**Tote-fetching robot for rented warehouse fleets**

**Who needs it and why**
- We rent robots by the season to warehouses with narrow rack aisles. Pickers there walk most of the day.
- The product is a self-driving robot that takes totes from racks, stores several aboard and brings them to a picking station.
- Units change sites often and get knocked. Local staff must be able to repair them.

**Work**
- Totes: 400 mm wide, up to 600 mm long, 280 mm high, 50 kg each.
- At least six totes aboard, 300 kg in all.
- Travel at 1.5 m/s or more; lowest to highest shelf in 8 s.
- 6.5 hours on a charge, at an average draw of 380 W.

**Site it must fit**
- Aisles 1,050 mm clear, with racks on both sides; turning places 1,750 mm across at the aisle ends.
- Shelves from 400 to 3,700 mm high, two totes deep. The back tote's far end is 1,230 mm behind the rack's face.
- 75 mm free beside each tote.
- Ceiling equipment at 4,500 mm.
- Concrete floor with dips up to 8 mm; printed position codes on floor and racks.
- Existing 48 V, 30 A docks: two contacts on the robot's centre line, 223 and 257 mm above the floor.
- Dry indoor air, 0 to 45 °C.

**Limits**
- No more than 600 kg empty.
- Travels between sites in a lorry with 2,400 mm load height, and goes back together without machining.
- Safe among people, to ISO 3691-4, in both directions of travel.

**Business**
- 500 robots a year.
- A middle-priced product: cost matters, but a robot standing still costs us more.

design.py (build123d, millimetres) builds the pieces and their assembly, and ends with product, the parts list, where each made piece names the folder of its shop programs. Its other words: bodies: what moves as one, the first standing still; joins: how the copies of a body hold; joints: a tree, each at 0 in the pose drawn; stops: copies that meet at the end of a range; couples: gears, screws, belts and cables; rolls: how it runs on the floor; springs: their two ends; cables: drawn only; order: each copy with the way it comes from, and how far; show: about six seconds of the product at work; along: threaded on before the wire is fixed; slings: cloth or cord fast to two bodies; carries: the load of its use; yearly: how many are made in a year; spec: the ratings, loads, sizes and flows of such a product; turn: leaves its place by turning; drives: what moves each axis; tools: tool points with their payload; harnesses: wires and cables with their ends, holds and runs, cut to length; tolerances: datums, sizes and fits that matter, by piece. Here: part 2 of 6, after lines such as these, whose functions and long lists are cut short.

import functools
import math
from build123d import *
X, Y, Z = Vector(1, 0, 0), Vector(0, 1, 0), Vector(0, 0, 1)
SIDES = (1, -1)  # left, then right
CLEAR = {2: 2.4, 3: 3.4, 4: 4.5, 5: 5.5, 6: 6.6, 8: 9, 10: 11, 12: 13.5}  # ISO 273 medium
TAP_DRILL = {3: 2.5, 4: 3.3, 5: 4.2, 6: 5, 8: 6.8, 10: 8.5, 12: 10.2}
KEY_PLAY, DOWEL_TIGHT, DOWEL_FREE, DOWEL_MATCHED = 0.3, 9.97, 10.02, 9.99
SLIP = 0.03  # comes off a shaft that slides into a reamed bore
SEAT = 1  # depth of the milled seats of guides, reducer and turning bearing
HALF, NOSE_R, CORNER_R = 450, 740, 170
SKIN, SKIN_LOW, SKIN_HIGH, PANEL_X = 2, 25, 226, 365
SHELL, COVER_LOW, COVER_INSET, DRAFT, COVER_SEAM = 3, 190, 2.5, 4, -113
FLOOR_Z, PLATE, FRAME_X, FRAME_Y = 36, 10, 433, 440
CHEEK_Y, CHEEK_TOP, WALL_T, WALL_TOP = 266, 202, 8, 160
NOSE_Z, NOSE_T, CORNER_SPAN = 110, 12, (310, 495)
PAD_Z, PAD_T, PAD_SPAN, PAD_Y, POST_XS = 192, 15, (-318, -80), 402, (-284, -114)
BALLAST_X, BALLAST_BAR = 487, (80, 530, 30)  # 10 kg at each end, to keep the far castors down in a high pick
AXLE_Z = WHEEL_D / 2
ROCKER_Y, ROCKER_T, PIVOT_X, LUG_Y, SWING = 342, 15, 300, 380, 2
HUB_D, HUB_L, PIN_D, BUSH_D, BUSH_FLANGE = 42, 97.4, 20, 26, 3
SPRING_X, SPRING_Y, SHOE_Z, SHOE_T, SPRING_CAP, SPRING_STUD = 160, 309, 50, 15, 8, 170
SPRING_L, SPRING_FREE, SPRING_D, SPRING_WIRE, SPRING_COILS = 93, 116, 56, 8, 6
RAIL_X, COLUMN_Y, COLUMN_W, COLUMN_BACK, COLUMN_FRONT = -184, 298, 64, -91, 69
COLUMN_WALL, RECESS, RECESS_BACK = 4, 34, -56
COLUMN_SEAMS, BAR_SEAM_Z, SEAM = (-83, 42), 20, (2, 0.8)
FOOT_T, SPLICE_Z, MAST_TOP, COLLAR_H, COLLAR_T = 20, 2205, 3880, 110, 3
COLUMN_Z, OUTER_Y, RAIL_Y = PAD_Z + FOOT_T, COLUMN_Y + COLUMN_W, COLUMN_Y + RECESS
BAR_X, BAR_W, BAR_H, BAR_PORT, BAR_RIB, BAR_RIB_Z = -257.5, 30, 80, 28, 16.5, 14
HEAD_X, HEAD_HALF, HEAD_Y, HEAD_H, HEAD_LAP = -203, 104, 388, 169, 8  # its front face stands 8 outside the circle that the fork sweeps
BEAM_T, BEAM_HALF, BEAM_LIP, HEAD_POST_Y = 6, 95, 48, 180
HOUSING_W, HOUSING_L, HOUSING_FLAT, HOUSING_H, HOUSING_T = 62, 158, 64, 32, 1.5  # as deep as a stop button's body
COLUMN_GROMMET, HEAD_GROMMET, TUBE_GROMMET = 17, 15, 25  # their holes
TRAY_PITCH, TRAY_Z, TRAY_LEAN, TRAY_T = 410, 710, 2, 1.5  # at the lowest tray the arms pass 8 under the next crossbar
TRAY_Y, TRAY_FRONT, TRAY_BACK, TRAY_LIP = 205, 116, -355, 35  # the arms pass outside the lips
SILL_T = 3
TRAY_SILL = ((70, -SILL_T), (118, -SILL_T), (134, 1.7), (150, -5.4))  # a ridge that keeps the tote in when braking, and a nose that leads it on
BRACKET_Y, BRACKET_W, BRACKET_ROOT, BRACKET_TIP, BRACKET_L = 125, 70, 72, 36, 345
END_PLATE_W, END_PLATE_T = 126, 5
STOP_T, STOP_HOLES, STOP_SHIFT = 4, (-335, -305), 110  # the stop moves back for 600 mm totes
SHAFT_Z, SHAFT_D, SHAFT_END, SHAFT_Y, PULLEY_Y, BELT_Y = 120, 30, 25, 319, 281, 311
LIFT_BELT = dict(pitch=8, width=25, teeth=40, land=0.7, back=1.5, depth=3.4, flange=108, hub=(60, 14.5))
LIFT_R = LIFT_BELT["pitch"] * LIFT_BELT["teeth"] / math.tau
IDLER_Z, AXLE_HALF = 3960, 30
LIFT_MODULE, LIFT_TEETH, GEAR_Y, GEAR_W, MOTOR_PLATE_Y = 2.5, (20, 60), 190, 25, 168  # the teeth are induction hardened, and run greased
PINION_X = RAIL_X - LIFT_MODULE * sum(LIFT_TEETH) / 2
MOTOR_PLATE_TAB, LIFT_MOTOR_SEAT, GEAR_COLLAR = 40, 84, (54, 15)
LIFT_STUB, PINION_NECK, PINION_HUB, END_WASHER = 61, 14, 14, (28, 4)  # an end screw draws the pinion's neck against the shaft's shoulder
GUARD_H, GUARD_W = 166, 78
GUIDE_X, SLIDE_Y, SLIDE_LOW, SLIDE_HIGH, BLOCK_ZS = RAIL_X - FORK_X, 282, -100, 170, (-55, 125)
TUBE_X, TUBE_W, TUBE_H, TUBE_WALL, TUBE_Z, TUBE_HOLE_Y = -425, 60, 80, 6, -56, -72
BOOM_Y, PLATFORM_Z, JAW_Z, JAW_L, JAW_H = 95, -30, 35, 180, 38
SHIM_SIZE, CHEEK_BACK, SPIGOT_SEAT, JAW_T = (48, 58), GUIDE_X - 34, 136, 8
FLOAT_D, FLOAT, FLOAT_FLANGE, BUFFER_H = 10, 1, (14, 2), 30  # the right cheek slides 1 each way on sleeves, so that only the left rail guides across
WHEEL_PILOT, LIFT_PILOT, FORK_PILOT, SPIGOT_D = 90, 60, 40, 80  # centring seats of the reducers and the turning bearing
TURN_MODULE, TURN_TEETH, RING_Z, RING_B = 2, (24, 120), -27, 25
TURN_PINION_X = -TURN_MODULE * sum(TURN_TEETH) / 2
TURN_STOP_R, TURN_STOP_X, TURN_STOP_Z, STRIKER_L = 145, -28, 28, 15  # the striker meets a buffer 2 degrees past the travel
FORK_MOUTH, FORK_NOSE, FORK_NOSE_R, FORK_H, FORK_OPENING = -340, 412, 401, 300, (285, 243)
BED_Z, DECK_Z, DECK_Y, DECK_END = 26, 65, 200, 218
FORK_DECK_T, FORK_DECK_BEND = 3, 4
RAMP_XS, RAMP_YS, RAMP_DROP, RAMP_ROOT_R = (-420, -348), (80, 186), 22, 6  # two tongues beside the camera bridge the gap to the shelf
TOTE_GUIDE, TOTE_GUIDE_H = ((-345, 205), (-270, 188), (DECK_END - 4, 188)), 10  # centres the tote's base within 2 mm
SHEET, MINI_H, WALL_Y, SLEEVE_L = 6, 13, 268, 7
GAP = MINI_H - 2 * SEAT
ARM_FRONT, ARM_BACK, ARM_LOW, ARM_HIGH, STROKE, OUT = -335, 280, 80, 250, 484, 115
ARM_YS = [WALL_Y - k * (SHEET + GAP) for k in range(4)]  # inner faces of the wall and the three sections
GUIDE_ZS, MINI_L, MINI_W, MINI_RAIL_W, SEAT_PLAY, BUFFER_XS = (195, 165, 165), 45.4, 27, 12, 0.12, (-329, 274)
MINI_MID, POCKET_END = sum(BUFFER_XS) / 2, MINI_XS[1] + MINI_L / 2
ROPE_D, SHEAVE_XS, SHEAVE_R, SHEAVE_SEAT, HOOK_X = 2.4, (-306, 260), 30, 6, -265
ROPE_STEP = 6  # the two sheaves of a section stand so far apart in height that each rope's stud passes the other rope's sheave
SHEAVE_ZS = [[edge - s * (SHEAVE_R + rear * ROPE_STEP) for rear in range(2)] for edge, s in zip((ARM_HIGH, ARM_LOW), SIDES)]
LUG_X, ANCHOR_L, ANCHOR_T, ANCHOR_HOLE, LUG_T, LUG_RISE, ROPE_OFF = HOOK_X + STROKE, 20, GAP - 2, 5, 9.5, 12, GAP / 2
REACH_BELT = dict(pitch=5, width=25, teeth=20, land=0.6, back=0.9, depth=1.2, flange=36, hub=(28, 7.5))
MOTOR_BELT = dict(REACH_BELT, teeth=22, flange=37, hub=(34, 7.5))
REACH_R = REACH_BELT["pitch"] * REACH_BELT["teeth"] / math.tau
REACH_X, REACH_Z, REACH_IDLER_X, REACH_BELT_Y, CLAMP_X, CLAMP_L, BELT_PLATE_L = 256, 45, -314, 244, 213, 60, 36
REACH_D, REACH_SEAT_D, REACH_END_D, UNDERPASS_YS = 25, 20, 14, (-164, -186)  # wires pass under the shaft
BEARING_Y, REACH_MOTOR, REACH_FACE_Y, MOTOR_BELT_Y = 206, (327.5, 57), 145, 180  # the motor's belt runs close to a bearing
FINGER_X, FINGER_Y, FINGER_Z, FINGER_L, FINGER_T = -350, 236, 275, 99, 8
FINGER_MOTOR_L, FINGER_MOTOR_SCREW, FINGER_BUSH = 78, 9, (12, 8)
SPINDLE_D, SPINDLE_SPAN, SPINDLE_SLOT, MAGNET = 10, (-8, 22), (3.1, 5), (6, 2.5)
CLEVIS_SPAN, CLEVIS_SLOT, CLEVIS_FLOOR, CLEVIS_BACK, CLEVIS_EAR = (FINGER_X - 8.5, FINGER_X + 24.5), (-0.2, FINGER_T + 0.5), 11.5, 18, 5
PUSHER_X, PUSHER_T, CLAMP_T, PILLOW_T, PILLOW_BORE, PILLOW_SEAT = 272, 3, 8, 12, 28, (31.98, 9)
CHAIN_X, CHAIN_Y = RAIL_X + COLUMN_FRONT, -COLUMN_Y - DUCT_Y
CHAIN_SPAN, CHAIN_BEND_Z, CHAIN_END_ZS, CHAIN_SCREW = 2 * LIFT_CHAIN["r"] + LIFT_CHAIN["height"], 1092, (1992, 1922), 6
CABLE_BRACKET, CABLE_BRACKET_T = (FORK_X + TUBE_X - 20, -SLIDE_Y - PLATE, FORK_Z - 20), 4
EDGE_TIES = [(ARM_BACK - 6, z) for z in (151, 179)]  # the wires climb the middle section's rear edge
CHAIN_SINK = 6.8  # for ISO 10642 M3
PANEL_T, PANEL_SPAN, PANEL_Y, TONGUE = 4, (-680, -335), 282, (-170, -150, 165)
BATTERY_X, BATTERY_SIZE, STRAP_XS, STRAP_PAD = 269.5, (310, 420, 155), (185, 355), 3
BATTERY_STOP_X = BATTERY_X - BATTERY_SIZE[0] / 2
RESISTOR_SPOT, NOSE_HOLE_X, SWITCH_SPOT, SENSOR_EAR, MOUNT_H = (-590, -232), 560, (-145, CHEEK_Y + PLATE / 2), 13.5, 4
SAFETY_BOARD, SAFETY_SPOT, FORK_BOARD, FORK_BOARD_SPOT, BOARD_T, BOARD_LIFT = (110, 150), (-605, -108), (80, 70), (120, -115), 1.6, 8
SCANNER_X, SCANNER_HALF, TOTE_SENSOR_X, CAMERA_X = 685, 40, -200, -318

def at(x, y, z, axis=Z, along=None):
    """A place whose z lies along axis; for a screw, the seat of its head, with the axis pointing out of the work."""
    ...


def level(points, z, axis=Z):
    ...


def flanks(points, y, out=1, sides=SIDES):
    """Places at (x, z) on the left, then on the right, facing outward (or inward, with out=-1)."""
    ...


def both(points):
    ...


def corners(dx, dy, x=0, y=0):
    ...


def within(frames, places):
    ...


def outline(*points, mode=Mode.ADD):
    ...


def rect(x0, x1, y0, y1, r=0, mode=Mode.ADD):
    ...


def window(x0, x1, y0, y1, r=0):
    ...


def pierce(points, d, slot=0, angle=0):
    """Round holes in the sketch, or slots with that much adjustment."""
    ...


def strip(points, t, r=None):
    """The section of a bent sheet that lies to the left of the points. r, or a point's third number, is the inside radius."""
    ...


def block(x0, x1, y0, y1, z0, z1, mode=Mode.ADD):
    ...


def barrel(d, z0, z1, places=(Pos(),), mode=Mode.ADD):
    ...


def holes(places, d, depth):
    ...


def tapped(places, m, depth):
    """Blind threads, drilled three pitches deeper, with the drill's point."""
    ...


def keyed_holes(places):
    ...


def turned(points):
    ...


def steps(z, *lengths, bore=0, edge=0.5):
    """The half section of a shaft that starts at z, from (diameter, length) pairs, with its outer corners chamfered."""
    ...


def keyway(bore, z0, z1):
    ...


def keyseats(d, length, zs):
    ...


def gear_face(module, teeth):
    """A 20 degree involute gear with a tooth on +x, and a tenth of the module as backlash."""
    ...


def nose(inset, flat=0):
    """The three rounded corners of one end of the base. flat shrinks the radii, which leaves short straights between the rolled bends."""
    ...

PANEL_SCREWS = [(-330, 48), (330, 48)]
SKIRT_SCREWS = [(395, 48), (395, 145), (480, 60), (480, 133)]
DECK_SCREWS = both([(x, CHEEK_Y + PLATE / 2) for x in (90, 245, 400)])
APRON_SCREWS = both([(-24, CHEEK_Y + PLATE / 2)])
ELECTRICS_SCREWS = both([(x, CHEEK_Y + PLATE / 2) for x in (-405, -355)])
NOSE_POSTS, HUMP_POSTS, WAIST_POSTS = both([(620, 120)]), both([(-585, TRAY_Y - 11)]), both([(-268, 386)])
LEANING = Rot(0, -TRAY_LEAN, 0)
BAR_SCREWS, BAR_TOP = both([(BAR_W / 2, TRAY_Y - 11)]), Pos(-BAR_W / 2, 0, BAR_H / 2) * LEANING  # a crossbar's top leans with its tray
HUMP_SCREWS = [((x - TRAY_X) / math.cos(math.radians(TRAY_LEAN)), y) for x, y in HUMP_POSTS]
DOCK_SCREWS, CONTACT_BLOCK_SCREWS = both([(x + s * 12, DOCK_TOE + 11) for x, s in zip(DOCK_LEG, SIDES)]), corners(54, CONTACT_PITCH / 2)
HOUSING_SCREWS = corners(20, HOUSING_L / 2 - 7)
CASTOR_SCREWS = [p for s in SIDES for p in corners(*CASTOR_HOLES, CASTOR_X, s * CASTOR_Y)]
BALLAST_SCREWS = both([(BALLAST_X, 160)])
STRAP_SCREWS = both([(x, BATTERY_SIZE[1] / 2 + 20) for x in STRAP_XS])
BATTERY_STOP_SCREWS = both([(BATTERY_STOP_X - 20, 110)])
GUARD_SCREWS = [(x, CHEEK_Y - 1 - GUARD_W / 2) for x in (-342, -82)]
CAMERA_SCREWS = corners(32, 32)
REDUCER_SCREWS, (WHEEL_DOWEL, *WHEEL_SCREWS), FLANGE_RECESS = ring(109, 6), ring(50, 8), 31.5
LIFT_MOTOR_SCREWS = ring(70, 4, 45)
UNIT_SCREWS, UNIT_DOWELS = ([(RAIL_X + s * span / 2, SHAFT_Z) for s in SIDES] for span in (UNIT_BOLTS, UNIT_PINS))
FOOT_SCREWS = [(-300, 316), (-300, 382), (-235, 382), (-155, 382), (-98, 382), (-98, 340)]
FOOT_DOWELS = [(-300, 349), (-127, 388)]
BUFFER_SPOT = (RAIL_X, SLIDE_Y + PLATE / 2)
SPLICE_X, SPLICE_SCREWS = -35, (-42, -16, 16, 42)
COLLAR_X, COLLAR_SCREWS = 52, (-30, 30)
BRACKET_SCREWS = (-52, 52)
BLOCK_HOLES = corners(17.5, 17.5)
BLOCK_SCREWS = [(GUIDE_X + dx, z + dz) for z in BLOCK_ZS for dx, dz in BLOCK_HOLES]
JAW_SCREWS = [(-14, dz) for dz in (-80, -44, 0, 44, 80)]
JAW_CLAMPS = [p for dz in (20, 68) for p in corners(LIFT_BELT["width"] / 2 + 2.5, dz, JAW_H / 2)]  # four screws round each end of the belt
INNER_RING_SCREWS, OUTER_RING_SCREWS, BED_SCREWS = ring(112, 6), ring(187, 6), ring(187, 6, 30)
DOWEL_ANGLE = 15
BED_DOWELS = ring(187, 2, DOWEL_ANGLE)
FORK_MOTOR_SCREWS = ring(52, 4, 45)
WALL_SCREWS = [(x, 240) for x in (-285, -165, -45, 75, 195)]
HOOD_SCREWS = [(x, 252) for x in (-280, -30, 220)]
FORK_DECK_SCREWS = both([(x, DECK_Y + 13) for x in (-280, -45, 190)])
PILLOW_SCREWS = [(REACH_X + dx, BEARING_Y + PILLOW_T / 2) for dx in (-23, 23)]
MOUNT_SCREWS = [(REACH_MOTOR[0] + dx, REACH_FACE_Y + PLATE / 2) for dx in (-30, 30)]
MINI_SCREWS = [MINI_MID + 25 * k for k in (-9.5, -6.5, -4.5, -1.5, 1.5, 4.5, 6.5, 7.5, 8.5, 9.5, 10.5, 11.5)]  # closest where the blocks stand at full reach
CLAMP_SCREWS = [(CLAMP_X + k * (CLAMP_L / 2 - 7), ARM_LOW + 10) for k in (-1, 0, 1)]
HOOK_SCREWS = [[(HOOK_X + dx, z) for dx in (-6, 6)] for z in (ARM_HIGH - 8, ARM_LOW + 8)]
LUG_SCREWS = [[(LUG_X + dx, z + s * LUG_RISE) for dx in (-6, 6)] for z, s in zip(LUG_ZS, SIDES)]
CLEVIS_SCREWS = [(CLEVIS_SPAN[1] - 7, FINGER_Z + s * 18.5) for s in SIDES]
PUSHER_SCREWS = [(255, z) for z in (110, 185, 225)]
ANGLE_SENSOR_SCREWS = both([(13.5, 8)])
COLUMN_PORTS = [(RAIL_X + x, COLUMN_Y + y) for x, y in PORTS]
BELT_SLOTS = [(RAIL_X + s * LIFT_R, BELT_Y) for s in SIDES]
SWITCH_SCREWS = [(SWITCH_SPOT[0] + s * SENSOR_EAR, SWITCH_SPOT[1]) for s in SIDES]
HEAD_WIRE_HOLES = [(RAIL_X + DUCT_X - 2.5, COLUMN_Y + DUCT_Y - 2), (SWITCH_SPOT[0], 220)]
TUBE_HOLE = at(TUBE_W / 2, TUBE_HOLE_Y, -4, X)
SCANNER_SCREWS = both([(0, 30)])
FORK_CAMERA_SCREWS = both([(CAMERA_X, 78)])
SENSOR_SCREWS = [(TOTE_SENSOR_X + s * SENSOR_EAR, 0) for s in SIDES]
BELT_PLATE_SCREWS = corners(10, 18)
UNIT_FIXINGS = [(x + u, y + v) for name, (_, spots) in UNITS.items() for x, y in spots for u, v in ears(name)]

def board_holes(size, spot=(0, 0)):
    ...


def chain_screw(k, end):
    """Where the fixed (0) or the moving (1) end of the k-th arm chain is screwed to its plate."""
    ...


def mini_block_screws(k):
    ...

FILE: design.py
def make_stop_housing():
    """A raised hood on the column, deep enough for a stop button's body and nut."""
    top, half = HOUSING_H - HOUSING_T, HOUSING_W / 2
    brow, edge = HOUSING_FLAT / 2, HOUSING_FLAT / 2 - 2
    with BuildPart() as housing:
        with BuildSketch(Plane.YZ):
            ramp = [(brow, top), (brow + top, 0), (HOUSING_L / 2, 0)]
            strip([*[(-y, z) for y, z in ramp[::-1]], *ramp], HOUSING_T)
        extrude(amount=half - 2 * HOUSING_T, both=True)
        with BuildSketch(Plane.XZ):
            strip([(half, top - 3), (half, HOUSING_H), (-half, HOUSING_H), (-half, top - 3)], HOUSING_T)
        extrude(amount=edge, both=True)
        for s in SIDES:
            with BuildSketch(Plane.YZ.offset(s * half)):
                outline((-edge, top - 3), (edge, top - 3), (edge + top, 0.5, 1), (-edge - top, 0.5, 1))
            extrude(amount=-s * HOUSING_T)
        keyed_holes([at(0, 0, HOUSING_H)])
        holes(level(HOUSING_SCREWS, HOUSING_T), CLEAR[4], HOUSING_T)
    return housing.part


def make_splice_collar():
    with BuildPart() as collar:
        with BuildSketch(Plane.XZ):
            strip([(COLUMN_BACK - 0.3, -58), (COLUMN_BACK - 0.3, 0), (COLUMN_FRONT + 0.3, 0), (COLUMN_FRONT + 0.3, -58)], COLLAR_T)
        extrude(amount=COLLAR_H / 2, both=True)
        holes(level([(SPLICE_X, z) for z in SPLICE_SCREWS], COLLAR_T), CLEAR[8], COLLAR_T)
        holes(level([(COLLAR_X, z) for z in COLLAR_SCREWS], COLLAR_T), CLEAR[4], COLLAR_T)
    return collar.part


SPLICE_BAR = (40, 300, 20)


def make_splice_bar():
    with BuildPart() as bar:
        Box(*SPLICE_BAR)
        holes(level([(0, z) for z in SPLICE_SCREWS], SPLICE_BAR[2] / 2), 8, SPLICE_BAR[2])
    return bar.part


@functools.cache
def crossbar_section():
    with BuildSketch() as section:
        x, z = BAR_W / 2, BAR_H / 2
        outline((-x, -z, 3), (x, -z, 3), (x, z + BAR_W * math.tan(math.radians(TRAY_LEAN)), 3), (-x, z, 3))
        with Locations(*corners(x, BAR_SEAM_Z)):
            RectangleRounded(2 * SEAM[1], SEAM[0], 0.5, mode=Mode.SUBTRACT)
        with BuildSketch(mode=Mode.SUBTRACT) as chambers:
            Rectangle(BAR_W - 8, BAR_H - 8)
            Rectangle(3, BAR_H, mode=Mode.SUBTRACT)
            Circle(7, mode=Mode.SUBTRACT)
            pierce(both([(0, BAR_PORT + 5)]), 14, slot=10, angle=90)
            window(-x, BAR_RIB - x, BAR_RIB_Z - 4.5, BAR_RIB_Z + 4.5)  # a rib for the tray's screws
            fillet(chambers.vertices().filter_by(lambda v: abs(v.Y) > BAR_PORT + 1 or abs(v.X) < 2 or abs(v.Y - BAR_RIB_Z) < 6), 1)
        pierce([(0, k * BAR_PORT) for k in (-1, 0, 1)], TAP_DRILL[8])
    return section.face()


def make_crossbar():
    with BuildPart() as bar:
        extrude(Plane.XZ * crossbar_section(), amount=COLUMN_Y, both=True)
        holes(flanks([(0, k * BAR_PORT) for k in (-1, 0, 1)], COLUMN_Y), 8, 20)
        holes([at(-BAR_W / 2, s * BRACKET_Y + y, BAR_RIB_Z, -X) for s in SIDES for y in BRACKET_SCREWS], 6, BAR_RIB)
    return bar.part


def make_bottom_crossbar():
    with BuildPart() as bar:
        extrude(Plane.XZ * crossbar_section(), amount=COLUMN_Y, both=True)
        holes(flanks([(0, k * BAR_PORT) for k in (-1, 0, 1)], COLUMN_Y), 8, 20)
        tapped(within([BAR_TOP], level(BAR_SCREWS, 0)), 6, 16)
    return bar.part


def tray(screws=()):
    with BuildPart() as pan:
        with BuildSketch(Plane.YZ.offset(TRAY_BACK)):
            strip([(-TRAY_Y, TRAY_LIP), (-TRAY_Y, 0), (TRAY_Y, 0), (TRAY_Y, TRAY_LIP)], TRAY_T)
        extrude(amount=TRAY_FRONT - TRAY_BACK)
        with BuildSketch(Plane.XZ):  # the lips fall toward the fork
            outline((TRAY_FRONT - 40, TRAY_LIP), (TRAY_FRONT, 12), (TRAY_FRONT, TRAY_LIP))
        extrude(amount=TRAY_Y, both=True, mode=Mode.SUBTRACT)
        holes(flanks([(x + dx, 20) for x in STOP_HOLES for dx in (0, STOP_SHIFT)], TRAY_Y), CLEAR[4], TRAY_T)
        if screws:
            holes(level(screws, TRAY_T), 7, TRAY_T)
    return pan.part


def make_tray():
    return tray()


def make_bottom_tray():
    """Screwed to the lowest crossbar and to the hump's posts. The next crossbar leaves room for totes up to 220 high."""
    return tray(BAR_SCREWS + HUMP_SCREWS)


def make_tray_sill():
    """Welded under the pan's mouth from lip to lip; a tote rides over it with its whole weight."""
    with BuildPart() as sill:
        with BuildSketch(Plane.XZ):
            strip(TRAY_SILL, SILL_T)
        extrude(amount=TRAY_Y - 2 * TRAY_T, both=True)
    return sill.part


def make_tray_stop():
    y, back, tip = TRAY_Y + STOP_T, TRAY_BACK - 2 * STOP_T - 1, STOP_HOLES[1] + STOP_SHIFT + 12
    with BuildPart() as stop:
        with BuildSketch(Plane.XY.offset(4)):
            strip([(tip, y), (back, y), (back, -y), (tip, -y)], STOP_T)
        extrude(amount=TRAY_LIP - 2)
        holes(flanks([(x + STOP_SHIFT, 20) for x in STOP_HOLES], y), 4, STOP_T)
    return stop.part


def make_tray_bracket():
    """A tapered channel under the tray; its legs are cut plumb, and welded to the end plate."""
    half, plumb = BRACKET_W / 2, Plane(LEANING.inverse() * at(-END_PLATE_T, 0, 0, -X))
    with BuildPart() as bracket:
        with BuildSketch(Plane.YZ.offset(-12)):
            strip([(half, -BRACKET_ROOT), (half, 0), (-half, 0), (-half, -BRACKET_ROOT)], SKIN)
        extrude(amount=12 - BRACKET_L)
        with BuildSketch(Plane.XZ):
            outline((-BRACKET_L, -BRACKET_TIP), (-BRACKET_L, -BRACKET_ROOT), (-30, -BRACKET_ROOT))
        extrude(amount=half, both=True, mode=Mode.SUBTRACT)
        for s in SIDES:
            block(-12, 0, s * half, s * (half - SKIN), -BRACKET_ROOT, -3 * SKIN)
        split(bisect_by=plumb)
    return bracket.part


def make_bracket_end_plate():
    with BuildPart() as plate:
        with BuildSketch(Plane.YZ):
            side = [(END_PLATE_W / 2, -3, 5), (END_PLATE_W / 2, -BAR_H / 2, 10), (BRACKET_W / 2 + 5, -BRACKET_ROOT - 3, 5)]
            outline(*side, *[(-y, z, r) for y, z, r in side[::-1]])
            pierce([(y, BAR_RIB_Z - BAR_H / 2) for y in BRACKET_SCREWS], CLEAR[6])
        extrude(amount=-END_PLATE_T)
    return plate.part


def make_left_column_foot():
    """Foot and pad are drilled and reamed together for the dowels, once the mast stands plumb and is screwed down."""
    with BuildPart() as foot:
        with BuildSketch():
            back, front, notch = *PAD_SPAN, RAIL_X + RECESS_BACK
            outline((back, COLUMN_Y - 12, 6), (notch, COLUMN_Y - 12, 4), (notch, RAIL_Y, 2), (RAIL_X + COLUMN_FRONT - 6, RAIL_Y, 2),
                    (RAIL_X + COLUMN_FRONT - 6, RAIL_Y - 12, 4), (front, RAIL_Y - 12, 6), (front, PAD_Y, 6), (back, PAD_Y, 6))
            pierce(FOOT_SCREWS, CLEAR[12])
            pierce(FOOT_DOWELS, DOWEL_MATCHED)
            pierce(WAIST_POSTS[:1], 6)
        extrude(amount=FOOT_T)
        with Locations(*level(COLUMN_PORTS, 0, -Z)):
            CounterSinkHole(CLEAR[12] / 2, 13.5, FOOT_T, 90)
    return foot.part


def make_right_column_foot():
    with BuildPart() as foot:
        add(make_left_column_foot().mirror(Plane.XZ))
    return foot.part


def make_head_beam():
    def local(points):
        return [(x - HEAD_X, y) for x, y in points]

    with BuildPart() as beam:
        with BuildSketch(Plane.XZ):
            strip([(-BEAM_HALF, BEAM_LIP), (-BEAM_HALF, 0), (BEAM_HALF, 0), (BEAM_HALF, BEAM_LIP)], BEAM_T, 8)
        extrude(amount=OUTER_Y + 6, both=True)
        with BuildSketch(Plane.YZ):  # the lips' ends clear the cover's corners
            for s in SIDES:
                outline((s * (OUTER_Y + 6), BEAM_LIP / 2), (s * (OUTER_Y + 6), BEAM_LIP), (s * (OUTER_Y - 4), BEAM_LIP))
        extrude(amount=BEAM_HALF, both=True, mode=Mode.SUBTRACT)
        with BuildSketch():
            for x, y in local(both([(RAIL_X + s * (LIFT_R - 1), BELT_Y) for s in SIDES])):
                rect(x - 6, x + 6, y - 19, y + 19, 3)
        extrude(amount=BEAM_T, mode=Mode.SUBTRACT)
        for points, d in ((both(COLUMN_PORTS), CLEAR[12]), (both([BUFFER_SPOT, (HEAD_X, HEAD_POST_Y)]), 6), (SWITCH_SCREWS, 4), (HEAD_WIRE_HOLES, HEAD_GROMMET)):
            holes(level(local(points), BEAM_T), d, BEAM_T)
    return beam.part


def make_idler_cheek():
    with BuildPart() as cheek:
        with BuildSketch(Plane.XZ):
            axle = IDLER_Z - MAST_TOP - BEAM_T
            outline((-20, 0), (20, 0), (20, axle + 30, 5), (-20, axle + 30, 5))
            pierce([(0, axle + 15)], 12.4, slot=50, angle=90)
        extrude(amount=-BEAM_T)
    return cheek.part


IDLER_AXLE = steps(-AXLE_HALF - 20, (12, 17), (9.4, 3), (19.8, 13), (20.01, 13), (25, 8), (20.01, 13), (19.8, 13), (9.4, 3), (12, 17), edge=1)
JACK_Y, JACK_POST_H = AXLE_HALF - 6, 55


def make_jack_post():
    """A jack screw in the idler's axle bears on it, to tighten the belt."""
    with BuildPart() as post:
        with BuildSketch(Plane.XZ):
            outline((-20, 0), (20, 0), (12, JACK_POST_H, 3), (-12, JACK_POST_H, 3))
        extrude(amount=-PLATE)
    return post.part


def make_idler_axle():
    with BuildPart() as axle:
        turned(IDLER_AXLE)
        holes([at(0, 10, s * JACK_Y, Y) for s in SIDES], 6, 20)
    return axle.part


# ---------------------------------------------------------------- Chassis

def make_floor_plate():
    with BuildPart() as plate:
        with BuildSketch():
            Rectangle(2 * FRAME_X, 2 * FRAME_Y)
            for s in SIDES:
                window(-98, 98, s * (ROCKER_Y - 14), s * (FRAME_Y + 20), 12)
            window(PINION_X - MOTOR_PLATE_TAB - 0.2, PINION_X + MOTOR_PLATE_TAB + 0.2, MOTOR_PLATE_Y - 0.2, MOTOR_PLATE_Y + PLATE + 0.2)
            pierce([(0, 0)], 50)
            pierce(CAMERA_SCREWS + GUARD_SCREWS, 5)
            pierce(STRAP_SCREWS + BATTERY_STOP_SCREWS, 6)
            pierce(both([(SPRING_X, SPRING_Y)]), 10)
        extrude(amount=PLATE)
    return plate.part


def make_frame_cheek():
    with BuildPart() as cheek:
        with BuildSketch(Plane.XZ):
            end = FRAME_X - WALL_T
            outline((-end, FLOOR_Z), (end, FLOOR_Z), (end, CHEEK_TOP, 8), (-end, CHEEK_TOP, 8))
            window(-64, 64, 0, AXLE_Z + 64, 30)
            window(SWITCH_SPOT[0] - 24, SWITCH_SPOT[0] + 24, PAD_Z, CHEEK_TOP + 10, 5)
            pierce([(RAIL_X, SHAFT_Z)], 46)
            pierce(UNIT_SCREWS, 10)
            pierce(UNIT_DOWELS, 4.98)
            pierce([(PINION_X + x, SHAFT_Z + z) for x, z in LIFT_MOTOR_SCREWS], 14)  # for the driver
            pierce([(PIVOT_X, AXLE_Z)], PIN_D)
        extrude(amount=-PLATE)
        tapped(level([(x, PLATE / 2) for x, y in DECK_SCREWS + APRON_SCREWS + ELECTRICS_SCREWS if y > 0], CHEEK_TOP), 6, 15)
        tapped(level([(x, PLATE / 2) for x, _ in SWITCH_SCREWS], PAD_Z), 4, 8)
    return cheek.part


def make_bulkhead():
    with BuildPart() as wall:
        with BuildSketch(Plane.YZ):
            rect(-FRAME_Y, FRAME_Y, FLOOR_Z, WALL_TOP)
            window(-CHEEK_Y + 12, CHEEK_Y - 12, NOSE_Z + NOSE_T + 12, WALL_TOP + 20, 10)
        extrude(amount=-WALL_T)
    return wall.part


def make_nose_plate():
    with BuildPart() as plate:
        with BuildSketch():
            outline((FRAME_X, -FRAME_Y), *nose(HALF - FRAME_Y), (FRAME_X, FRAME_Y))
            pierce(CASTOR_SCREWS + BALLAST_SCREWS, 10)
            pierce(NOSE_POSTS + [(-x, y) for x, y in HUMP_POSTS + DOCK_SCREWS], 6)
            pierce([(SCANNER_X + x, y) for x, y in SCANNER_SCREWS], CLEAR[4])
            pierce([(NOSE_HOLE_X, 0)], 50)
        extrude(amount=NOSE_T)
    return plate.part


def make_ballast_bar():
    with BuildPart() as bar:
        Box(*BALLAST_BAR)
        holes(level([(x - BALLAST_X, y) for x, y in BALLAST_SCREWS], BALLAST_BAR[2] / 2), CLEAR[10], BALLAST_BAR[2])
    return bar.part


def make_corner_plate():
    with BuildPart() as plate:
        with BuildSketch(Plane.XZ):
            rect(*CORNER_SPAN, FLOOR_Z - PLATE, WALL_TOP, 4)
            pierce(SKIRT_SCREWS + PANEL_SCREWS[1:], 6)
        extrude(amount=WALL_T / 2, both=True)
    return plate.part


def make_left_mast_pad():
    with BuildPart() as pad:
        with BuildSketch():
            outline((PAD_SPAN[0], CHEEK_Y + PLATE), (PAD_SPAN[1], CHEEK_Y + PLATE), (PAD_SPAN[1], PAD_Y, 6), (PAD_SPAN[0], PAD_Y, 6))
            for x, y in BELT_SLOTS:
                window(x - 8, x + 8, y - 19, y + 19, 4)
            pierce(FOOT_SCREWS, 12)
            pierce(FOOT_DOWELS, DOWEL_MATCHED)
            pierce([BUFFER_SPOT], 6)
        extrude(amount=PAD_T / 2, both=True)
    return pad.part


def make_right_mast_pad():
    with BuildPart() as pad:
        add(make_left_mast_pad().mirror(Plane.XZ))
    return pad.part


def make_mast_post():
    with BuildPart() as post:
        with BuildSketch(Plane.YZ):
            width, height = PAD_Y - CHEEK_Y - PLATE, PAD_Z - PAD_T - FLOOR_Z
            rect(0, width, 0, height)
            pierce([(width / 2, height / 2)], 50)
            pierce([(y, SHAFT_Z - FLOOR_Z) for y in (12, width - 12)], 10.5)  # for the key of the pulley's set screw
        extrude(amount=PLATE)
    return post.part


def make_pivot_lug():
    with BuildPart() as lug:
        with BuildSketch(Plane.XZ):
            outline((-45, FLOOR_Z - AXLE_Z), (45, FLOOR_Z - AXLE_Z), (24, 22, 12), (-24, 22, 12))
            pierce([(0, 0)], PIN_D)
        extrude(amount=-PLATE)
        holes([at(0, PLATE / 2, 22)], 6, 16)
    return lug.part


def make_lift_motor_plate():
    """Its tab stands in a slot of the floor plate."""
    foot, tab = FLOOR_Z - SHAFT_Z, MOTOR_PLATE_TAB
    with BuildPart() as plate:
        with BuildSketch(Plane.XZ):
            outline((-60, foot), (-tab, foot), (-tab, foot - 8, 2), (tab, foot - 8, 2), (tab, foot), (70, foot), (45, 48, 15), (-45, 48, 15))
            pierce([(0, 0)], LIFT_PILOT)
            pierce(LIFT_MOTOR_SCREWS, CLEAR[6])
        extrude(amount=-PLATE)
        holes([at(0, 0, 0, -Y)], LIFT_MOTOR_SEAT, SEAT)
    return plate.part


def make_rocker_plate():
    with BuildPart() as plate:
        with BuildSketch(Plane.XZ):
            outline((-66, -66, 60), (70, -66, 25), (85, -52, 20), (205, -52, 30), (PIVOT_X + 34, -30, 25), (PIVOT_X + 34, 32, 25), (45, 66, 60), (-66, 66, 60))
            pierce([(0, 0)], WHEEL_PILOT)
            pierce(REDUCER_SCREWS, 5)
            pierce([(PIVOT_X, 0)], HUB_D + 0.2)
        extrude(amount=-ROCKER_T)
    return plate.part


ROCKER_HUB = steps(-HUB_L / 2, (HUB_D, HUB_L), bore=BUSH_D)
PIN_L = 128
PIVOT_PIN = steps(-PIN_L / 2, (PIN_D - SLIP, PIN_L), edge=1)
SPRING_POST = steps(0, (20, 34.6), (38, 87.4), (60, SPRING_CAP), bore=CLEAR[10])


def make_rocker_hub():
    with BuildPart() as hub:
        turned(ROCKER_HUB)
    return hub.part


def make_pivot_pin():
    with BuildPart() as pin:
        turned(PIVOT_PIN)
    return pin.part


def make_spring_post():
    with BuildPart() as post:
        turned(SPRING_POST)
    return post.part


def make_spring_shoe():
    with BuildPart() as shoe:
        with BuildSketch():
            outline((-34, -30, 20), (34, -30, 20), (34, ROCKER_Y - SPRING_Y), (-34, ROCKER_Y - SPRING_Y))
            pierce([(0, 0)], 26)
        extrude(amount=SHOE_T)
    return shoe.part


def make_suspension_spring():
    with BuildPart() as spring:
        barrel(SPRING_D, 0, SPRING_L)
        Hole(SPRING_D / 2 - SPRING_WIRE)
    return spring.part


def make_rebound_pad():
    with BuildPart() as pad:
        barrel(56, 0, 8)
        Hole(10.2)
    return pad.part


def make_battery_strap():
    y, top = BATTERY_SIZE[1] / 2 + 0.4, BATTERY_SIZE[2] + STRAP_PAD
    with BuildPart() as strap:
        with BuildSketch(Plane.YZ):
            strip([(-y - 32, 0), (-y, 0), (-y, top), (y, top), (y, 0), (y + 32, 0)], SKIN)
        extrude(amount=20, both=True)
        holes(level(both([(0, STRAP_SCREWS[0][1])]), SKIN), 7.5, SKIN)
    return strap.part


def make_battery_stop():
    with BuildPart() as stop:
        with BuildSketch(Plane.XZ):
            strip([(-32, 0), (0, 0), (0, 20)], SKIN)
        extrude(amount=130, both=True)
        holes(level([(x - BATTERY_STOP_X, y) for x, y in BATTERY_STOP_SCREWS], SKIN), 7.5, SKIN)
    return stop.part


def make_gear_guard():
    back, front, top = GUARD_SCREWS[0][0] + 14, GUARD_SCREWS[1][0] - 14, GUARD_H
    with BuildPart() as guard:
        with BuildSketch(Plane.XZ):
            strip([(back - 24, 0), (back, 0), (back, top), (front - 45, top), (front, top - 45), (front, 0), (front + 24, 0)], TRAY_T)
        extrude(amount=GUARD_W / 2, both=True)
        holes(level([(x, 0) for x, _ in GUARD_SCREWS], TRAY_T), 6.6, TRAY_T)
    return guard.part


def make_electronics_panel():
    (back, front), (tip, right, left) = PANEL_SPAN, TONGUE
    with BuildPart() as panel:
        with BuildSketch():
            outline((back, -PANEL_Y, 70), (front, -PANEL_Y, 5), (front, right, 8), (tip, right, 8), (tip, left, 8), (front, left, 8), (front, PANEL_Y, 5), (back, PANEL_Y, 70))
            pierce(ELECTRICS_SCREWS + HUMP_POSTS, 7)
            window(-615, -545, -30, 1, 8)
            pierce(UNIT_FIXINGS, 4)
            pierce(board_holes(SAFETY_BOARD, SAFETY_SPOT), 3)
        extrude(amount=PANEL_T)
    return panel.part


def bare_board(size):
    with BuildPart() as board:
        with BuildSketch():
            Rectangle(*size)
            pierce(board_holes(size), 3.2)
        extrude(amount=BOARD_T)
    return board.part


def make_safety_board():
    return bare_board(SAFETY_BOARD)


def make_fork_board():
    return bare_board(FORK_BOARD)


# ---------------------------------------------------------------- Lift drive

LIFT_SHAFT = steps(-SHAFT_Y, (SHAFT_END - SLIP, SHAFT_Y - PULLEY_Y), (SHAFT_D, 2 * PULLEY_Y), (SHAFT_END - SLIP, SHAFT_Y - PULLEY_Y), edge=1)
LIFT_KEY_L, GEAR_KEY_Y, PULLEY_KEY_Y = 32, GEAR_Y + 2, PULLEY_Y + 18
GEAR_HUB_L, KEY_SLIDE = 16, 40  # the gear's key is laid in beside it, pushed along into the hub, and shut in by the collar
LIFT_GEAR = steps(-GEAR_HUB_L, (56, GEAR_HUB_L), (LIFT_MODULE * (LIFT_TEETH[1] + 2), GEAR_W), bore=SHAFT_D + SLIP)
LIFT_PINION = steps(-2 - PINION_NECK, (32, PINION_NECK), (LIFT_MODULE * (LIFT_TEETH[0] + 2), GEAR_W + 4), (40, PINION_HUB), bore=20)


def make_lift_shaft():
    with BuildPart() as shaft:
        turned(LIFT_SHAFT)
        keyseats(SHAFT_D, LIFT_KEY_L + KEY_SLIDE, [GEAR_KEY_Y - KEY_SLIDE / 2])
        keyseats(SHAFT_END, LIFT_KEY_L, [s * PULLEY_KEY_Y for s in SIDES])
    return shaft.part


def keyed_gear(blank, module, teeth, bore, hub, screw_z, screw):
    with BuildPart() as gear:
        turned(blank)
        extrude(gear_face(module, teeth), amount=60, both=True, mode=Mode.INTERSECT)
        keyway(bore, -60, 60)
        holes([at(hub / 2, 0, screw_z, X)], screw, hub / 2)
    return gear.part


def make_lift_gear():
    return keyed_gear(LIFT_GEAR, LIFT_MODULE, LIFT_TEETH[1], SHAFT_D, 56, -8, 6)


def make_lift_pinion():
    return keyed_gear(LIFT_PINION, LIFT_MODULE, LIFT_TEETH[0], 20, 40, GEAR_W + 8, 5)


# ---------------------------------------------------------------- Carriage

def carriage_cheek(hole):
    """The blocks' seat is milled after welding."""
    with BuildPart() as cheek:
        with BuildSketch(Plane.XZ):
            back, front = CHEEK_BACK, TUBE_X + TUBE_W / 2 + 7
            outline((back, SLIDE_LOW, 5), (front, SLIDE_LOW, 5), (front, -10, 15), (TUBE_X - 8, 30, 15), (TUBE_X - 8, SLIDE_HIGH, 20), (back, SLIDE_HIGH, 5))
            pierce(BLOCK_SCREWS, hole)
            pierce([(GUIDE_X + LIFT_R + x, JAW_Z + z) for x, z in JAW_SCREWS], CLEAR[5])
            pierce([(TUBE_X, TUBE_Z)], 40)
        extrude(amount=-PLATE)
        block(back, GUIDE_X + SHIM_SIZE[0] / 2 + 2, PLATE - SEAT, PLATE, SLIDE_LOW, SLIDE_HIGH, Mode.SUBTRACT)
    return cheek.part


def make_left_carriage_cheek():
    """Screwed hard to its blocks, over shims that centre the fork."""
    return carriage_cheek(CLEAR[6])


def make_right_carriage_cheek():
    """Its reamed holes slide on the sleeves that are screwed to the blocks."""
    with BuildPart() as cheek:
        add(carriage_cheek(FLOAT_D).mirror(Plane.XZ))
    return cheek.part


def make_block_shim():
    with BuildPart() as shim:
        with BuildSketch():
            RectangleRounded(*SHIM_SIZE, 2)
            pierce(BLOCK_HOLES, 7)
        extrude(amount=SEAT)
    return shim.part


def make_carriage_beam():
    with BuildPart() as beam:
        with BuildSketch(Plane.XZ):
            RectangleRounded(TUBE_W, TUBE_H, 2 * TUBE_WALL)
            RectangleRounded(TUBE_W - 2 * TUBE_WALL, TUBE_H - 2 * TUBE_WALL, TUBE_WALL, mode=Mode.SUBTRACT)
        extrude(amount=SLIDE_Y, both=True)
        holes([TUBE_HOLE], TUBE_GROMMET, TUBE_WALL)
    return beam.part


def make_carriage_boom():
    """Its heel wraps the beam's corner, and is welded along the bottom wall."""
    with BuildPart() as boom:
        with BuildSketch(Plane.XZ):
            root, top, low = TUBE_X + TUBE_W / 2, PLATFORM_Z - PLATE, TUBE_Z - TUBE_H / 2
            outline((root, top), (root, low, 2 * TUBE_WALL), (root - 40, low), (root - 40, low - 5), (root, low - 12, 20),
                    (-200, -88, 60), (-130, -66, 60), (110, -56, 8), (110, top))
        extrude(amount=-PLATE)
    return boom.part


def make_carriage_platform():
    with BuildPart() as platform:
        with BuildSketch():
            side = [(TUBE_X + TUBE_W / 2, BOOM_Y + 22, 0), (-110, BOOM_Y + 22, 30), (-50, 165, 20), (20, 165, 30), (122, BOOM_Y + 18, 20)]
            outline(*side, *[(x, -y, r) for x, y, r in side[::-1]])
            pierce([(0, 0)], SPIGOT_D)
            pierce([(TURN_PINION_X, 0)], FORK_PILOT)
            pierce(INNER_RING_SCREWS, CLEAR[8])
            pierce([(TURN_PINION_X + x, y) for x, y in FORK_MOTOR_SCREWS], CLEAR[5])
        extrude(amount=-PLATE)
        holes([Pos()], SPIGOT_SEAT, SEAT)
    return platform.part


def make_turn_stop():
    with BuildPart() as stop:
        with BuildSketch(Plane.YZ):
            outline((-15, 0), (15, 0), (15, TURN_STOP_Z + 12, 4), (-15, TURN_STOP_Z + 12, 4))
            pierce([(0, TURN_STOP_Z)], 6)
        extrude(amount=-PLATE)
    return stop.part


def make_cable_bracket():
    x, y, z = Vector(CHAIN_X + CHAIN_SPAN, CHAIN_Y, CHAIN_END_ZS[1]) - Vector(CABLE_BRACKET)
    with BuildPart() as bracket:
        with BuildSketch():
            strip([(x + CABLE_BRACKET_T, y - 16), (x + CABLE_BRACKET_T, -32), (0, -32), (0, 0)], CABLE_BRACKET_T)
        extrude(amount=130)
        holes([at(x, y + s * CHAIN_SCREW, z, -X) for s in SIDES], 4, CABLE_BRACKET_T)
    return bracket.part


JAW_TEETH, PLATE_TEETH = dict(count=22, width=5.6, depth=3.6), dict(count=7, width=2.4, depth=1.3, flank=30)  # slots for HTD 8M and AT5 belts
JAW_CLAMP_SEATS = [at(LIFT_BELT["back"] + JAW_T, y, z, X) for y, z in JAW_CLAMPS]


def make_toothed_lift_jaw():
    """The belt's two ends meet in its middle, each with eleven teeth held."""
    with BuildPart() as jaw:
        block(-24, -LIFT_BELT["land"], 0, JAW_H, -JAW_L / 2, JAW_L / 2)
        with Locations(Plane.YZ.offset(-LIFT_BELT["land"])), GridLocations(0, LIFT_BELT["pitch"], 1, JAW_TEETH["count"]):
            Box(2 * JAW_H, JAW_TEETH["width"], 2 * JAW_TEETH["depth"], mode=Mode.SUBTRACT)
        tapped([at(x, 0, z, -Y) for x, z in JAW_SCREWS], 5, 12)
        tapped([at(-LIFT_BELT["land"] - JAW_TEETH["depth"], y, z, X) for y, z in JAW_CLAMPS], 4, 8)
    return jaw.part


def make_plain_lift_jaw():
    with BuildPart() as jaw:
        block(LIFT_BELT["back"], LIFT_BELT["back"] + JAW_T, 0, JAW_H, -JAW_L / 2, JAW_L / 2)
        holes(JAW_CLAMP_SEATS, CLEAR[4], JAW_T)
    return jaw.part

BEARING_SPIGOT = steps(-8 - SEAT, (SPIGOT_D - SLIP, 8), (SPIGOT_SEAT - 2, RING_Z - PLATFORM_Z + SEAT), (90 - SLIP, 8), bore=68)
TURN_PINION = steps(0, (30, 20), (TURN_MODULE * (TURN_TEETH[0] + 2), 18), bore=14)
RING_GEAR_R, RING_GEAR_W = TURN_MODULE * (TURN_TEETH[1] + 2) / 2, BED_Z - PLATE - RING_Z - RING_B
RING_GEAR = [(80, 0), (105.02, 0), (105.02, -2.5), (105.52, -3), (RING_GEAR_R, -3), (RING_GEAR_R, RING_GEAR_W), (80.5, RING_GEAR_W), (80, RING_GEAR_W - 0.5)]


def make_bearing_spigot():
    with BuildPart() as spigot:
        turned(BEARING_SPIGOT)
        holes(level(INNER_RING_SCREWS, 4), CLEAR[8], 6)
    return spigot.part


def make_turn_pinion():
    return keyed_gear(TURN_PINION, TURN_MODULE, TURN_TEETH[0], 14, 30, 10, 4)


def make_ring_gear():
    with BuildPart() as gear:
        turned(RING_GEAR)
        extrude(gear_face(TURN_MODULE, TURN_TEETH[1]), amount=30, both=True, mode=Mode.INTERSECT)
        holes(level(OUTER_RING_SCREWS + BED_SCREWS, RING_GEAR_W), 8, RING_GEAR_W)
        holes(level(BED_DOWELS, RING_GEAR_W), DOWEL_TIGHT, RING_GEAR_W)
    return gear.part


# ---------------------------------------------------------------- Fork

def make_fork_plate():
    with BuildPart() as plate:
        with BuildSketch() as plan:
            with Locations((FORK_NOSE - FORK_NOSE_R, 0)):
                Circle(FORK_NOSE_R - 12)
            rect(0, FORK_NOSE, 8 - WALL_Y, WALL_Y - 8, mode=Mode.INTERSECT)
            rect(ARM_FRONT, 0, 8 - WALL_Y, WALL_Y - 8)
            fillet(plan.vertices().filter_by(lambda v: abs(v.Y) > 1 and abs(v.X) > 1), 6)
            for s in SIDES:
                window(-280, -140, s * 60, s * 170, 20)
            window(REACH_X - 24, REACH_X + 24, UNDERPASS_YS[1] - 12, UNDERPASS_YS[0] + 14, 8)
            window(REACH_X - 20, REACH_X + 20, MOTOR_BELT_Y - 20, MOTOR_BELT_Y + 20, 8)
            pierce([(0, 0)], 110)
            pierce(BED_SCREWS, CLEAR[8])
            pierce(BED_DOWELS[:1], DOWEL_FREE)
            pierce(BED_DOWELS[1:], 10.2, slot=2, angle=DOWEL_ANGLE)
            pierce([(TURN_STOP_R, 0)], 10)
            pierce(both(WALL_SCREWS), 6)
            pierce(FORK_DECK_SCREWS + FORK_CAMERA_SCREWS, 4)
            pierce(board_holes(FORK_BOARD, FORK_BOARD_SPOT) + SENSOR_SCREWS, 3)
            pierce(both(PILLOW_SCREWS), CLEAR[5])
            pierce(MOUNT_SCREWS, 6.6)
        extrude(amount=-PLATE)
    return plate.part


def chain_seats(k):
    """On the k-th plate of the right arm, from its inner face: the countersunk screws of the chains on its two sides."""
    return flanks([chain_screw(k, 0)] if k < 3 else [], SHEET, 1, [-1]) + flanks([chain_screw(k - 1, 1)] if k else [], 0, -1, [-1])


def guide_seats(k, side, y=0):
    """In the k-th plate of an arm, the wall being 0: a groove for its own rail, and a pocket for the blocks that carry the next. Each is set against the shoulder that takes its load."""
    seats = [(y + SHEET - SEAT / 2, GUIDE_ZS[k - 1], MINI_RAIL_W, ARM_BACK + 5)] if k else []
    seats += [(y + SEAT / 2, GUIDE_ZS[k], MINI_W, POCKET_END)] if k < 3 else []
    for middle, z, width, end in seats:
        with BuildSketch(Plane.XZ.offset(-side * middle)) as seat:
            SlotCenterPoint(((ARM_FRONT - 10 + end) / 2, z), (end, z), width + SEAT_PLAY)
        extrude(seat.sketch, amount=SEAT / 2, both=True, mode=Mode.SUBTRACT)
    if side < 0:
        with Locations(*within([Pos(0, -y, 0)], chain_seats(k))):
            CounterSinkHole(CLEAR[3] / 2, CHAIN_SINK / 2, SHEET, 90)


def wall_blank(side):
    low, high, y = BED_Z - PLATE - SHEET, FORK_H - SHELL, WALL_Y + SHEET
    with BuildPart() as wall:
        with BuildSketch(Plane.YZ.offset(ARM_FRONT)):
            strip([(side * v, z) for v, z in ((225, low), (y, low), (y, high), (FORK_OPENING[1] - 3, high))][::side], SHEET, 7.5)
        extrude(amount=ARM_BACK - ARM_FRONT)
        holes(level([(x, side * v) for x, v in WALL_SCREWS], low + SHEET), 7, SHEET)
        holes(level([(x, side * v) for x, v in HOOD_SCREWS], high), 5, SHEET)
        with BuildSketch(Plane.XZ):
            for points, d in ((mini_block_screws(0), CLEAR[3]), (HOOK_SCREWS[0], CLEAR[4])):
                with Locations(*points):
                    Circle(d / 2)
            with Locations((REACH_IDLER_X, REACH_Z)):  # the idler slides to tighten the belt
                SlotCenterToCenter(6, 8.4)
        extrude(amount=y, both=True, mode=Mode.SUBTRACT)
    return wall.part


def fork_wall(side):
    with BuildPart() as wall:
        add(wall_blank(side))
        guide_seats(0, side, WALL_Y)
    return wall.part


def make_left_fork_wall():
    return fork_wall(1)


def make_right_fork_wall():
    return fork_wall(-1)


def arm_blank(k, side):
    """The outer (1), middle (2) or inner (3) section, before its seats are milled."""
    with BuildPart() as arm:
        with BuildSketch(Plane.XZ):
            if k < 3:
                rect(ARM_FRONT, ARM_BACK, ARM_LOW, ARM_HIGH, 4)
                pierce(mini_block_screws(k), CLEAR[3])
                pierce(list(zip(SHEAVE_XS, SHEAVE_ZS[k - 1])), 6)
            else:
                rect(ARM_FRONT - 3, ARM_BACK, ARM_LOW, FORK_H, 4)
                pierce(CLEVIS_SCREWS + PUSHER_SCREWS, 4)
            pierce([(x, GUIDE_ZS[k - 1]) for x in MINI_SCREWS], 3)
            pierce([(x, GUIDE_ZS[k - 1]) for x in BUFFER_XS], 5)
            pierce(LUG_SCREWS[k - 2] if k > 1 else HOOK_SCREWS[1], CLEAR[4])
            if k == 1:
                pierce(CLAMP_SCREWS, CLEAR[5])
            if side < 0 and k == 1:  # for the fingers' wires
                window(228, 270, 102, 152, 8)
            if side < 0 and k == 2:
                pierce(EDGE_TIES, CLEAR[4])
        extrude(amount=-side * SHEET)
    return arm.part


def arm_section(k, side):
    with BuildPart() as arm:
        add(arm_blank(k, side))
        guide_seats(k, side)
    return arm.part


def make_left_outer_arm():
    return arm_section(1, 1)


def make_right_outer_arm():
    return arm_section(1, -1)


def make_left_middle_arm():
    return arm_section(2, 1)


def make_right_middle_arm():
    return arm_section(2, -1)


def make_left_inner_arm():
    return arm_section(3, 1)


def make_right_inner_arm():
    return arm_section(3, -1)


def make_pusher():
    y, back = ARM_YS[3], PUSHER_X + PUSHER_T
    with BuildPart() as pusher:
        with BuildSketch(Plane.XY.offset(ARM_LOW + 18)):
            strip([(back - 36, -y), (back, -y), (back, y), (back - 36, y)], PUSHER_T, 4)
        extrude(amount=152)
        holes(flanks(PUSHER_SCREWS, y), CLEAR[4], PUSHER_T)
    return pusher.part


def make_fork_deck():
    y, top = DECK_Y - FORK_DECK_T, DECK_Z - BED_Z - FORK_DECK_T
    with BuildPart() as deck:
        with BuildSketch(Plane.YZ.offset(FORK_MOUTH)):
            strip([(-y - 23, 0), (-y, 0), (-y, top), (y, top), (y, 0), (y + 23, 0)], FORK_DECK_T, FORK_DECK_BEND)
        extrude(amount=DECK_END - FORK_MOUTH)
        for s in SIDES:
            with BuildSketch(Plane.XZ.offset(s * RAMP_YS[0])):
                strip([(RAMP_XS[0], top - RAMP_DROP), (RAMP_XS[1], top), (FORK_MOUTH, top)], FORK_DECK_T, FORK_DECK_BEND)
            extrude(amount=s * (RAMP_YS[1] - RAMP_YS[0]))
        fillet([e for e in deck.edges() if e.center().X < RAMP_XS[0] + 1 and e.length < 2 * FORK_DECK_T], 15)
        fillet([e for e in deck.edges().filter_by(Axis.Z) if abs(e.center().X - FORK_MOUTH) < 1 and abs(e.center().Y) < RAMP_YS[1] + 1], RAMP_ROOT_R)
        holes(level(FORK_DECK_SCREWS, FORK_DECK_T), 5.2, FORK_DECK_T)
        holes([at(TOTE_SENSOR_X, 0, top + FORK_DECK_T)], 18, FORK_DECK_T)
    return deck.part


def make_tote_guide():
    with BuildPart() as guide:
        with BuildSketch():
            strip(TOTE_GUIDE, SKIN)
        extrude(amount=TOTE_GUIDE_H / 2, both=True)
    return guide.part


def belt_middle(belt):
    return belt["hub"][1] + 3 + belt["width"] / 2


REACH_PULLEY_Y, MOTOR_PULLEY_Y = REACH_BELT_Y - belt_middle(REACH_BELT), MOTOR_BELT_Y - belt_middle(MOTOR_BELT)
REACH_BEARING_D = 15.01
REACH_JOURNAL = ((REACH_END_D - SLIP, 43), (REACH_BEARING_D, 10))
REACH_MIDDLE = ((REACH_SEAT_D - SLIP, 4), (REACH_D, BEARING_Y - 4 + MOTOR_PULLEY_Y), (REACH_SEAT_D - SLIP, BEARING_Y - MOTOR_PULLEY_Y))
REACH_SHAFT = [(r, z) for r, z in steps(-259, *REACH_JOURNAL, *REACH_MIDDLE, *REACH_JOURNAL[::-1]) if not REACH_END_D < 2 * r < REACH_BEARING_D]  # a cone leads onto each bearing seat
REACH_KEY_L, END_KEY_Y, MIDDLE_KEY_Y = 32, REACH_BELT_Y - 7, MOTOR_BELT_Y - 6


def make_reach_shaft():
    with BuildPart() as shaft:
        turned(REACH_SHAFT)
        keyseats(REACH_SEAT_D, REACH_KEY_L, [MIDDLE_KEY_Y])
        keyseats(REACH_END_D, REACH_KEY_L, [s * END_KEY_Y for s in SIDES])
    return shaft.part


def make_bearing_block():
    with BuildPart() as pillow:
        with BuildSketch():
            rect(-30, 30, -20, REACH_Z - BED_Z, 2)
        extrude(amount=PILLOW_T)
        holes([at(0, 0, 0, -Z)], *PILLOW_SEAT)  # N7 seat of a 6002 bearing
        Hole(PILLOW_BORE / 2)
        tapped([at(x - REACH_X, REACH_Z - BED_Z, PILLOW_T / 2, Y) for x, _ in PILLOW_SCREWS], 5, 12)
    return pillow.part


def make_reach_motor_mount():
    foot = REACH_MOTOR[1] - BED_Z
    with BuildPart() as mount:
        with BuildSketch():
            outline((-35, foot, 1), (-35, -30, 8), (35, -30, 8), (35, foot, 1))
            pierce([(0, 0)], FORK_PILOT)
            pierce(FORK_MOTOR_SCREWS, CLEAR[5])
        extrude(amount=PLATE)
        tapped([at(x - REACH_MOTOR[0], foot, PLATE / 2, Y) for x, _ in MOUNT_SCREWS], 5, 12)
    return mount.part


def make_reach_clamp():
    low, face, back = REACH_Z + REACH_R + REACH_BELT["back"], ARM_YS[1] + SHEET - REACH_BELT_Y, WALL_Y - 1 - REACH_BELT_Y
    with BuildPart() as clamp:
        with BuildSketch(Plane.YZ):
            outline((-22, low), (back, low), (back, ARM_LOW + 16), (face, ARM_LOW + 16), (face, low + CLAMP_T), (-22, low + CLAMP_T))
        extrude(amount=CLAMP_L / 2, both=True)
        holes([at(x - CLAMP_X, back, z, Y) for x, z in CLAMP_SCREWS], 5, back - face)
        holes(level([p for p in BELT_PLATE_SCREWS if p[1] < 0], low + CLAMP_T), 3, CLAMP_T)
        tapped(level([p for p in BELT_PLATE_SCREWS if p[1] > 0], low, -Z), 3, 7)
    return clamp.part


def make_reach_belt_plate():
    """A gap for each of the seven teeth that lie over it."""
    floor, depth = PLATE_TEETH["width"] / 2, PLATE_TEETH["depth"]
    mouth = floor + depth * math.tan(math.radians(PLATE_TEETH["flank"]))
    with BuildPart() as plate:
        block(-BELT_PLATE_L / 2, BELT_PLATE_L / 2, -22, 22, -6, 0)
        with BuildSketch(Plane.XZ):
            with GridLocations(REACH_BELT["pitch"], 0, PLATE_TEETH["count"], 1):
                outline((-mouth, 0), (-floor, -depth), (floor, -depth), (mouth, 0))
        extrude(amount=22, both=True, mode=Mode.SUBTRACT)
        holes(level(BELT_PLATE_SCREWS, 0), CLEAR[3], 6)
    return plate.part


def make_rope_hook():
    """Reaches round the edge of the next section. The front rope's stud lies in the outer hole, and the rear rope's ball seats on the inner one."""
    rope = GAP + SHEET + ROPE_OFF
    near, far, tip = rope - ANCHOR_T / 2, rope + ANCHOR_T / 2, -ROPE_STEP - 5
    with BuildPart() as hook:
        with BuildSketch(Plane.YZ):
            outline((0, -18), (ANCHOR_T, -18, 1), (ANCHOR_T, 2, 3.2), (near, 2, 3.2), (near, tip, 1), (far, tip, 1), (far, 7, 2), (0, 7))
            pierce([(rope, 0), (rope, -ROPE_STEP)], ANCHOR_HOLE)
        extrude(amount=ANCHOR_L / 2, both=True)
        holes([at(x - HOOK_X, 0, z - ARM_HIGH, -Y) for x, z in HOOK_SCREWS[0]], 4, ANCHOR_T)
    return hook.part


def make_rope_lug():
    """Takes the rear rope's stud in the outer hole, and the front rope's ball on the inner one."""
    with BuildPart() as lug:
        with BuildSketch(Plane.YZ):
            rect(0, LUG_T, -4, LUG_RISE + 4)
            pierce([(ROPE_OFF, 0), (ROPE_OFF, ROPE_STEP)], ANCHOR_HOLE)
        extrude(amount=ANCHOR_L / 2, both=True)
        holes([at(x - LUG_X, 0, LUG_RISE, -Y) for x, _ in LUG_SCREWS[0]], 4, LUG_T)
    return lug.part


CLEVIS_FACE = at(CLEVIS_SPAN[0] - FINGER_X, 0, 0, -X)
FINGER_SPINDLE = steps(SPINDLE_SPAN[0], (SPINDLE_D - SLIP, SPINDLE_SPAN[1] - SPINDLE_SPAN[0]))


def make_finger_clevis():
    """A bush in each cheek carries the spindle, so that the tote's pull never reaches the gearhead."""
    front, back = (x - FINGER_X for x in CLEVIS_SPAN)
    seat = ARM_YS[3] + SHEET - FINGER_Y
    with BuildPart() as clevis:
        block(front, back, seat, CLEVIS_BACK, -14, 14)
        block(front, back, seat, seat + CLEVIS_EAR, -23.5, 23.5)
        block(*CLEVIS_SLOT, seat, CLEVIS_FLOOR, -24, 24, Mode.SUBTRACT)
        holes([CLEVIS_FACE], FINGER_BUSH[0], back - front)
        screws = [at(front, 0, s * FINGER_MOTOR_SCREW, -X) for s in SIDES]
        holes(screws, 4.2, back - front - 8)
        holes(screws, CLEAR[2], back - front)
        holes([at(x - FINGER_X, seat + CLEVIS_EAR, z - FINGER_Z, Y) for x, z in CLEVIS_SCREWS], CLEAR[4], CLEVIS_EAR)
        tapped(within([CLEVIS_FACE], level(ANGLE_SENSOR_SCREWS, 0)), 3, 5)
    return clevis.part


def make_finger_spindle():
    """The motor's tang floats in the slot at one end; the other end holds the angle sensor's magnet, so the steel is non-magnetic."""
    (front, back), (width, depth) = SPINDLE_SPAN, SPINDLE_SLOT
    with BuildPart() as spindle:
        turned(FINGER_SPINDLE)
        block(-SPINDLE_D, SPINDLE_D, -width / 2, width / 2, back - depth, back, Mode.SUBTRACT)
        holes([at(0, 0, front, -Z)], MAGNET[0] + 0.1, MAGNET[1])
        holes([at(0, SPINDLE_D / 2, FINGER_T / 2, Y)], 3, SPINDLE_D)
    return spindle.part


def make_finger():
    """Two heels meet the floor of the clevis: one when the finger stands across the tote, the other when it hangs clear."""
    heel, hub = CLEVIS_FLOOR, CLEVIS_FLOOR - 1
    with BuildPart() as finger:
        with BuildSketch(Plane.YZ):
            outline((hub, -hub, 9), (hub, 4), (heel, 7), (heel, heel), (-13, heel), (-FINGER_L, 7, 6), (-FINGER_L, -7, 6), (-13, -heel), (-7, -heel), (-4, -hub))
            pierce([(0, 0)], SPINDLE_D)
        extrude(amount=FINGER_T)
        holes([at(FINGER_T / 2, 0, heel)], 3, 2 * heel)
    return finger.part


# ---------------------------------------------------------------- Bought parts

CAP_HEAD = {2: 3.8, 3: 5.5, 4: 7, 5: 8.5, 6: 10, 8: 13, 10: 16, 12: 18}
BUTTON_HEAD = {3: 5.7, 4: 7.6, 5: 9.5, 6: 10.5, 8: 14}
HEX_KEY = {2: 1.5, 3: 2.5, 4: 3, 5: 4, 6: 5, 8: 6, 10: 8, 12: 10}
PLUGS = {"Powerpole 2x2": (15.8, 15.8), "Micro-Fit 2x4": (12.9, 6.9), "Micro-Fit 2x3": (9.9, 6.9), "Micro-Fit 2x2": (6.9, 6.9), "Mini-Fit 2x6": (26.4, 9.6), "Mini-Fit 2x2": (9.6, 9.6),
         "XT60": (15.5, 8.2), "XT30": (10.2, 5.2), "SB50": (35.5, 16), "M12 8": (12, 12), "M8 4": (8, 8), "SMA": (6, 6), "pluggable 5.08 2": (10.2, 15), "Micro-Fit 2x12": (36.9, 6.9)}


def hexagon(across, z0, z1, mode=Mode.ADD):
    with BuildSketch(Plane.XY.offset(z0)) as flats:
        RegularPolygon(across / 2, 6, major_radius=False)
    extrude(flats.sketch, amount=z1 - z0, mode=mode)
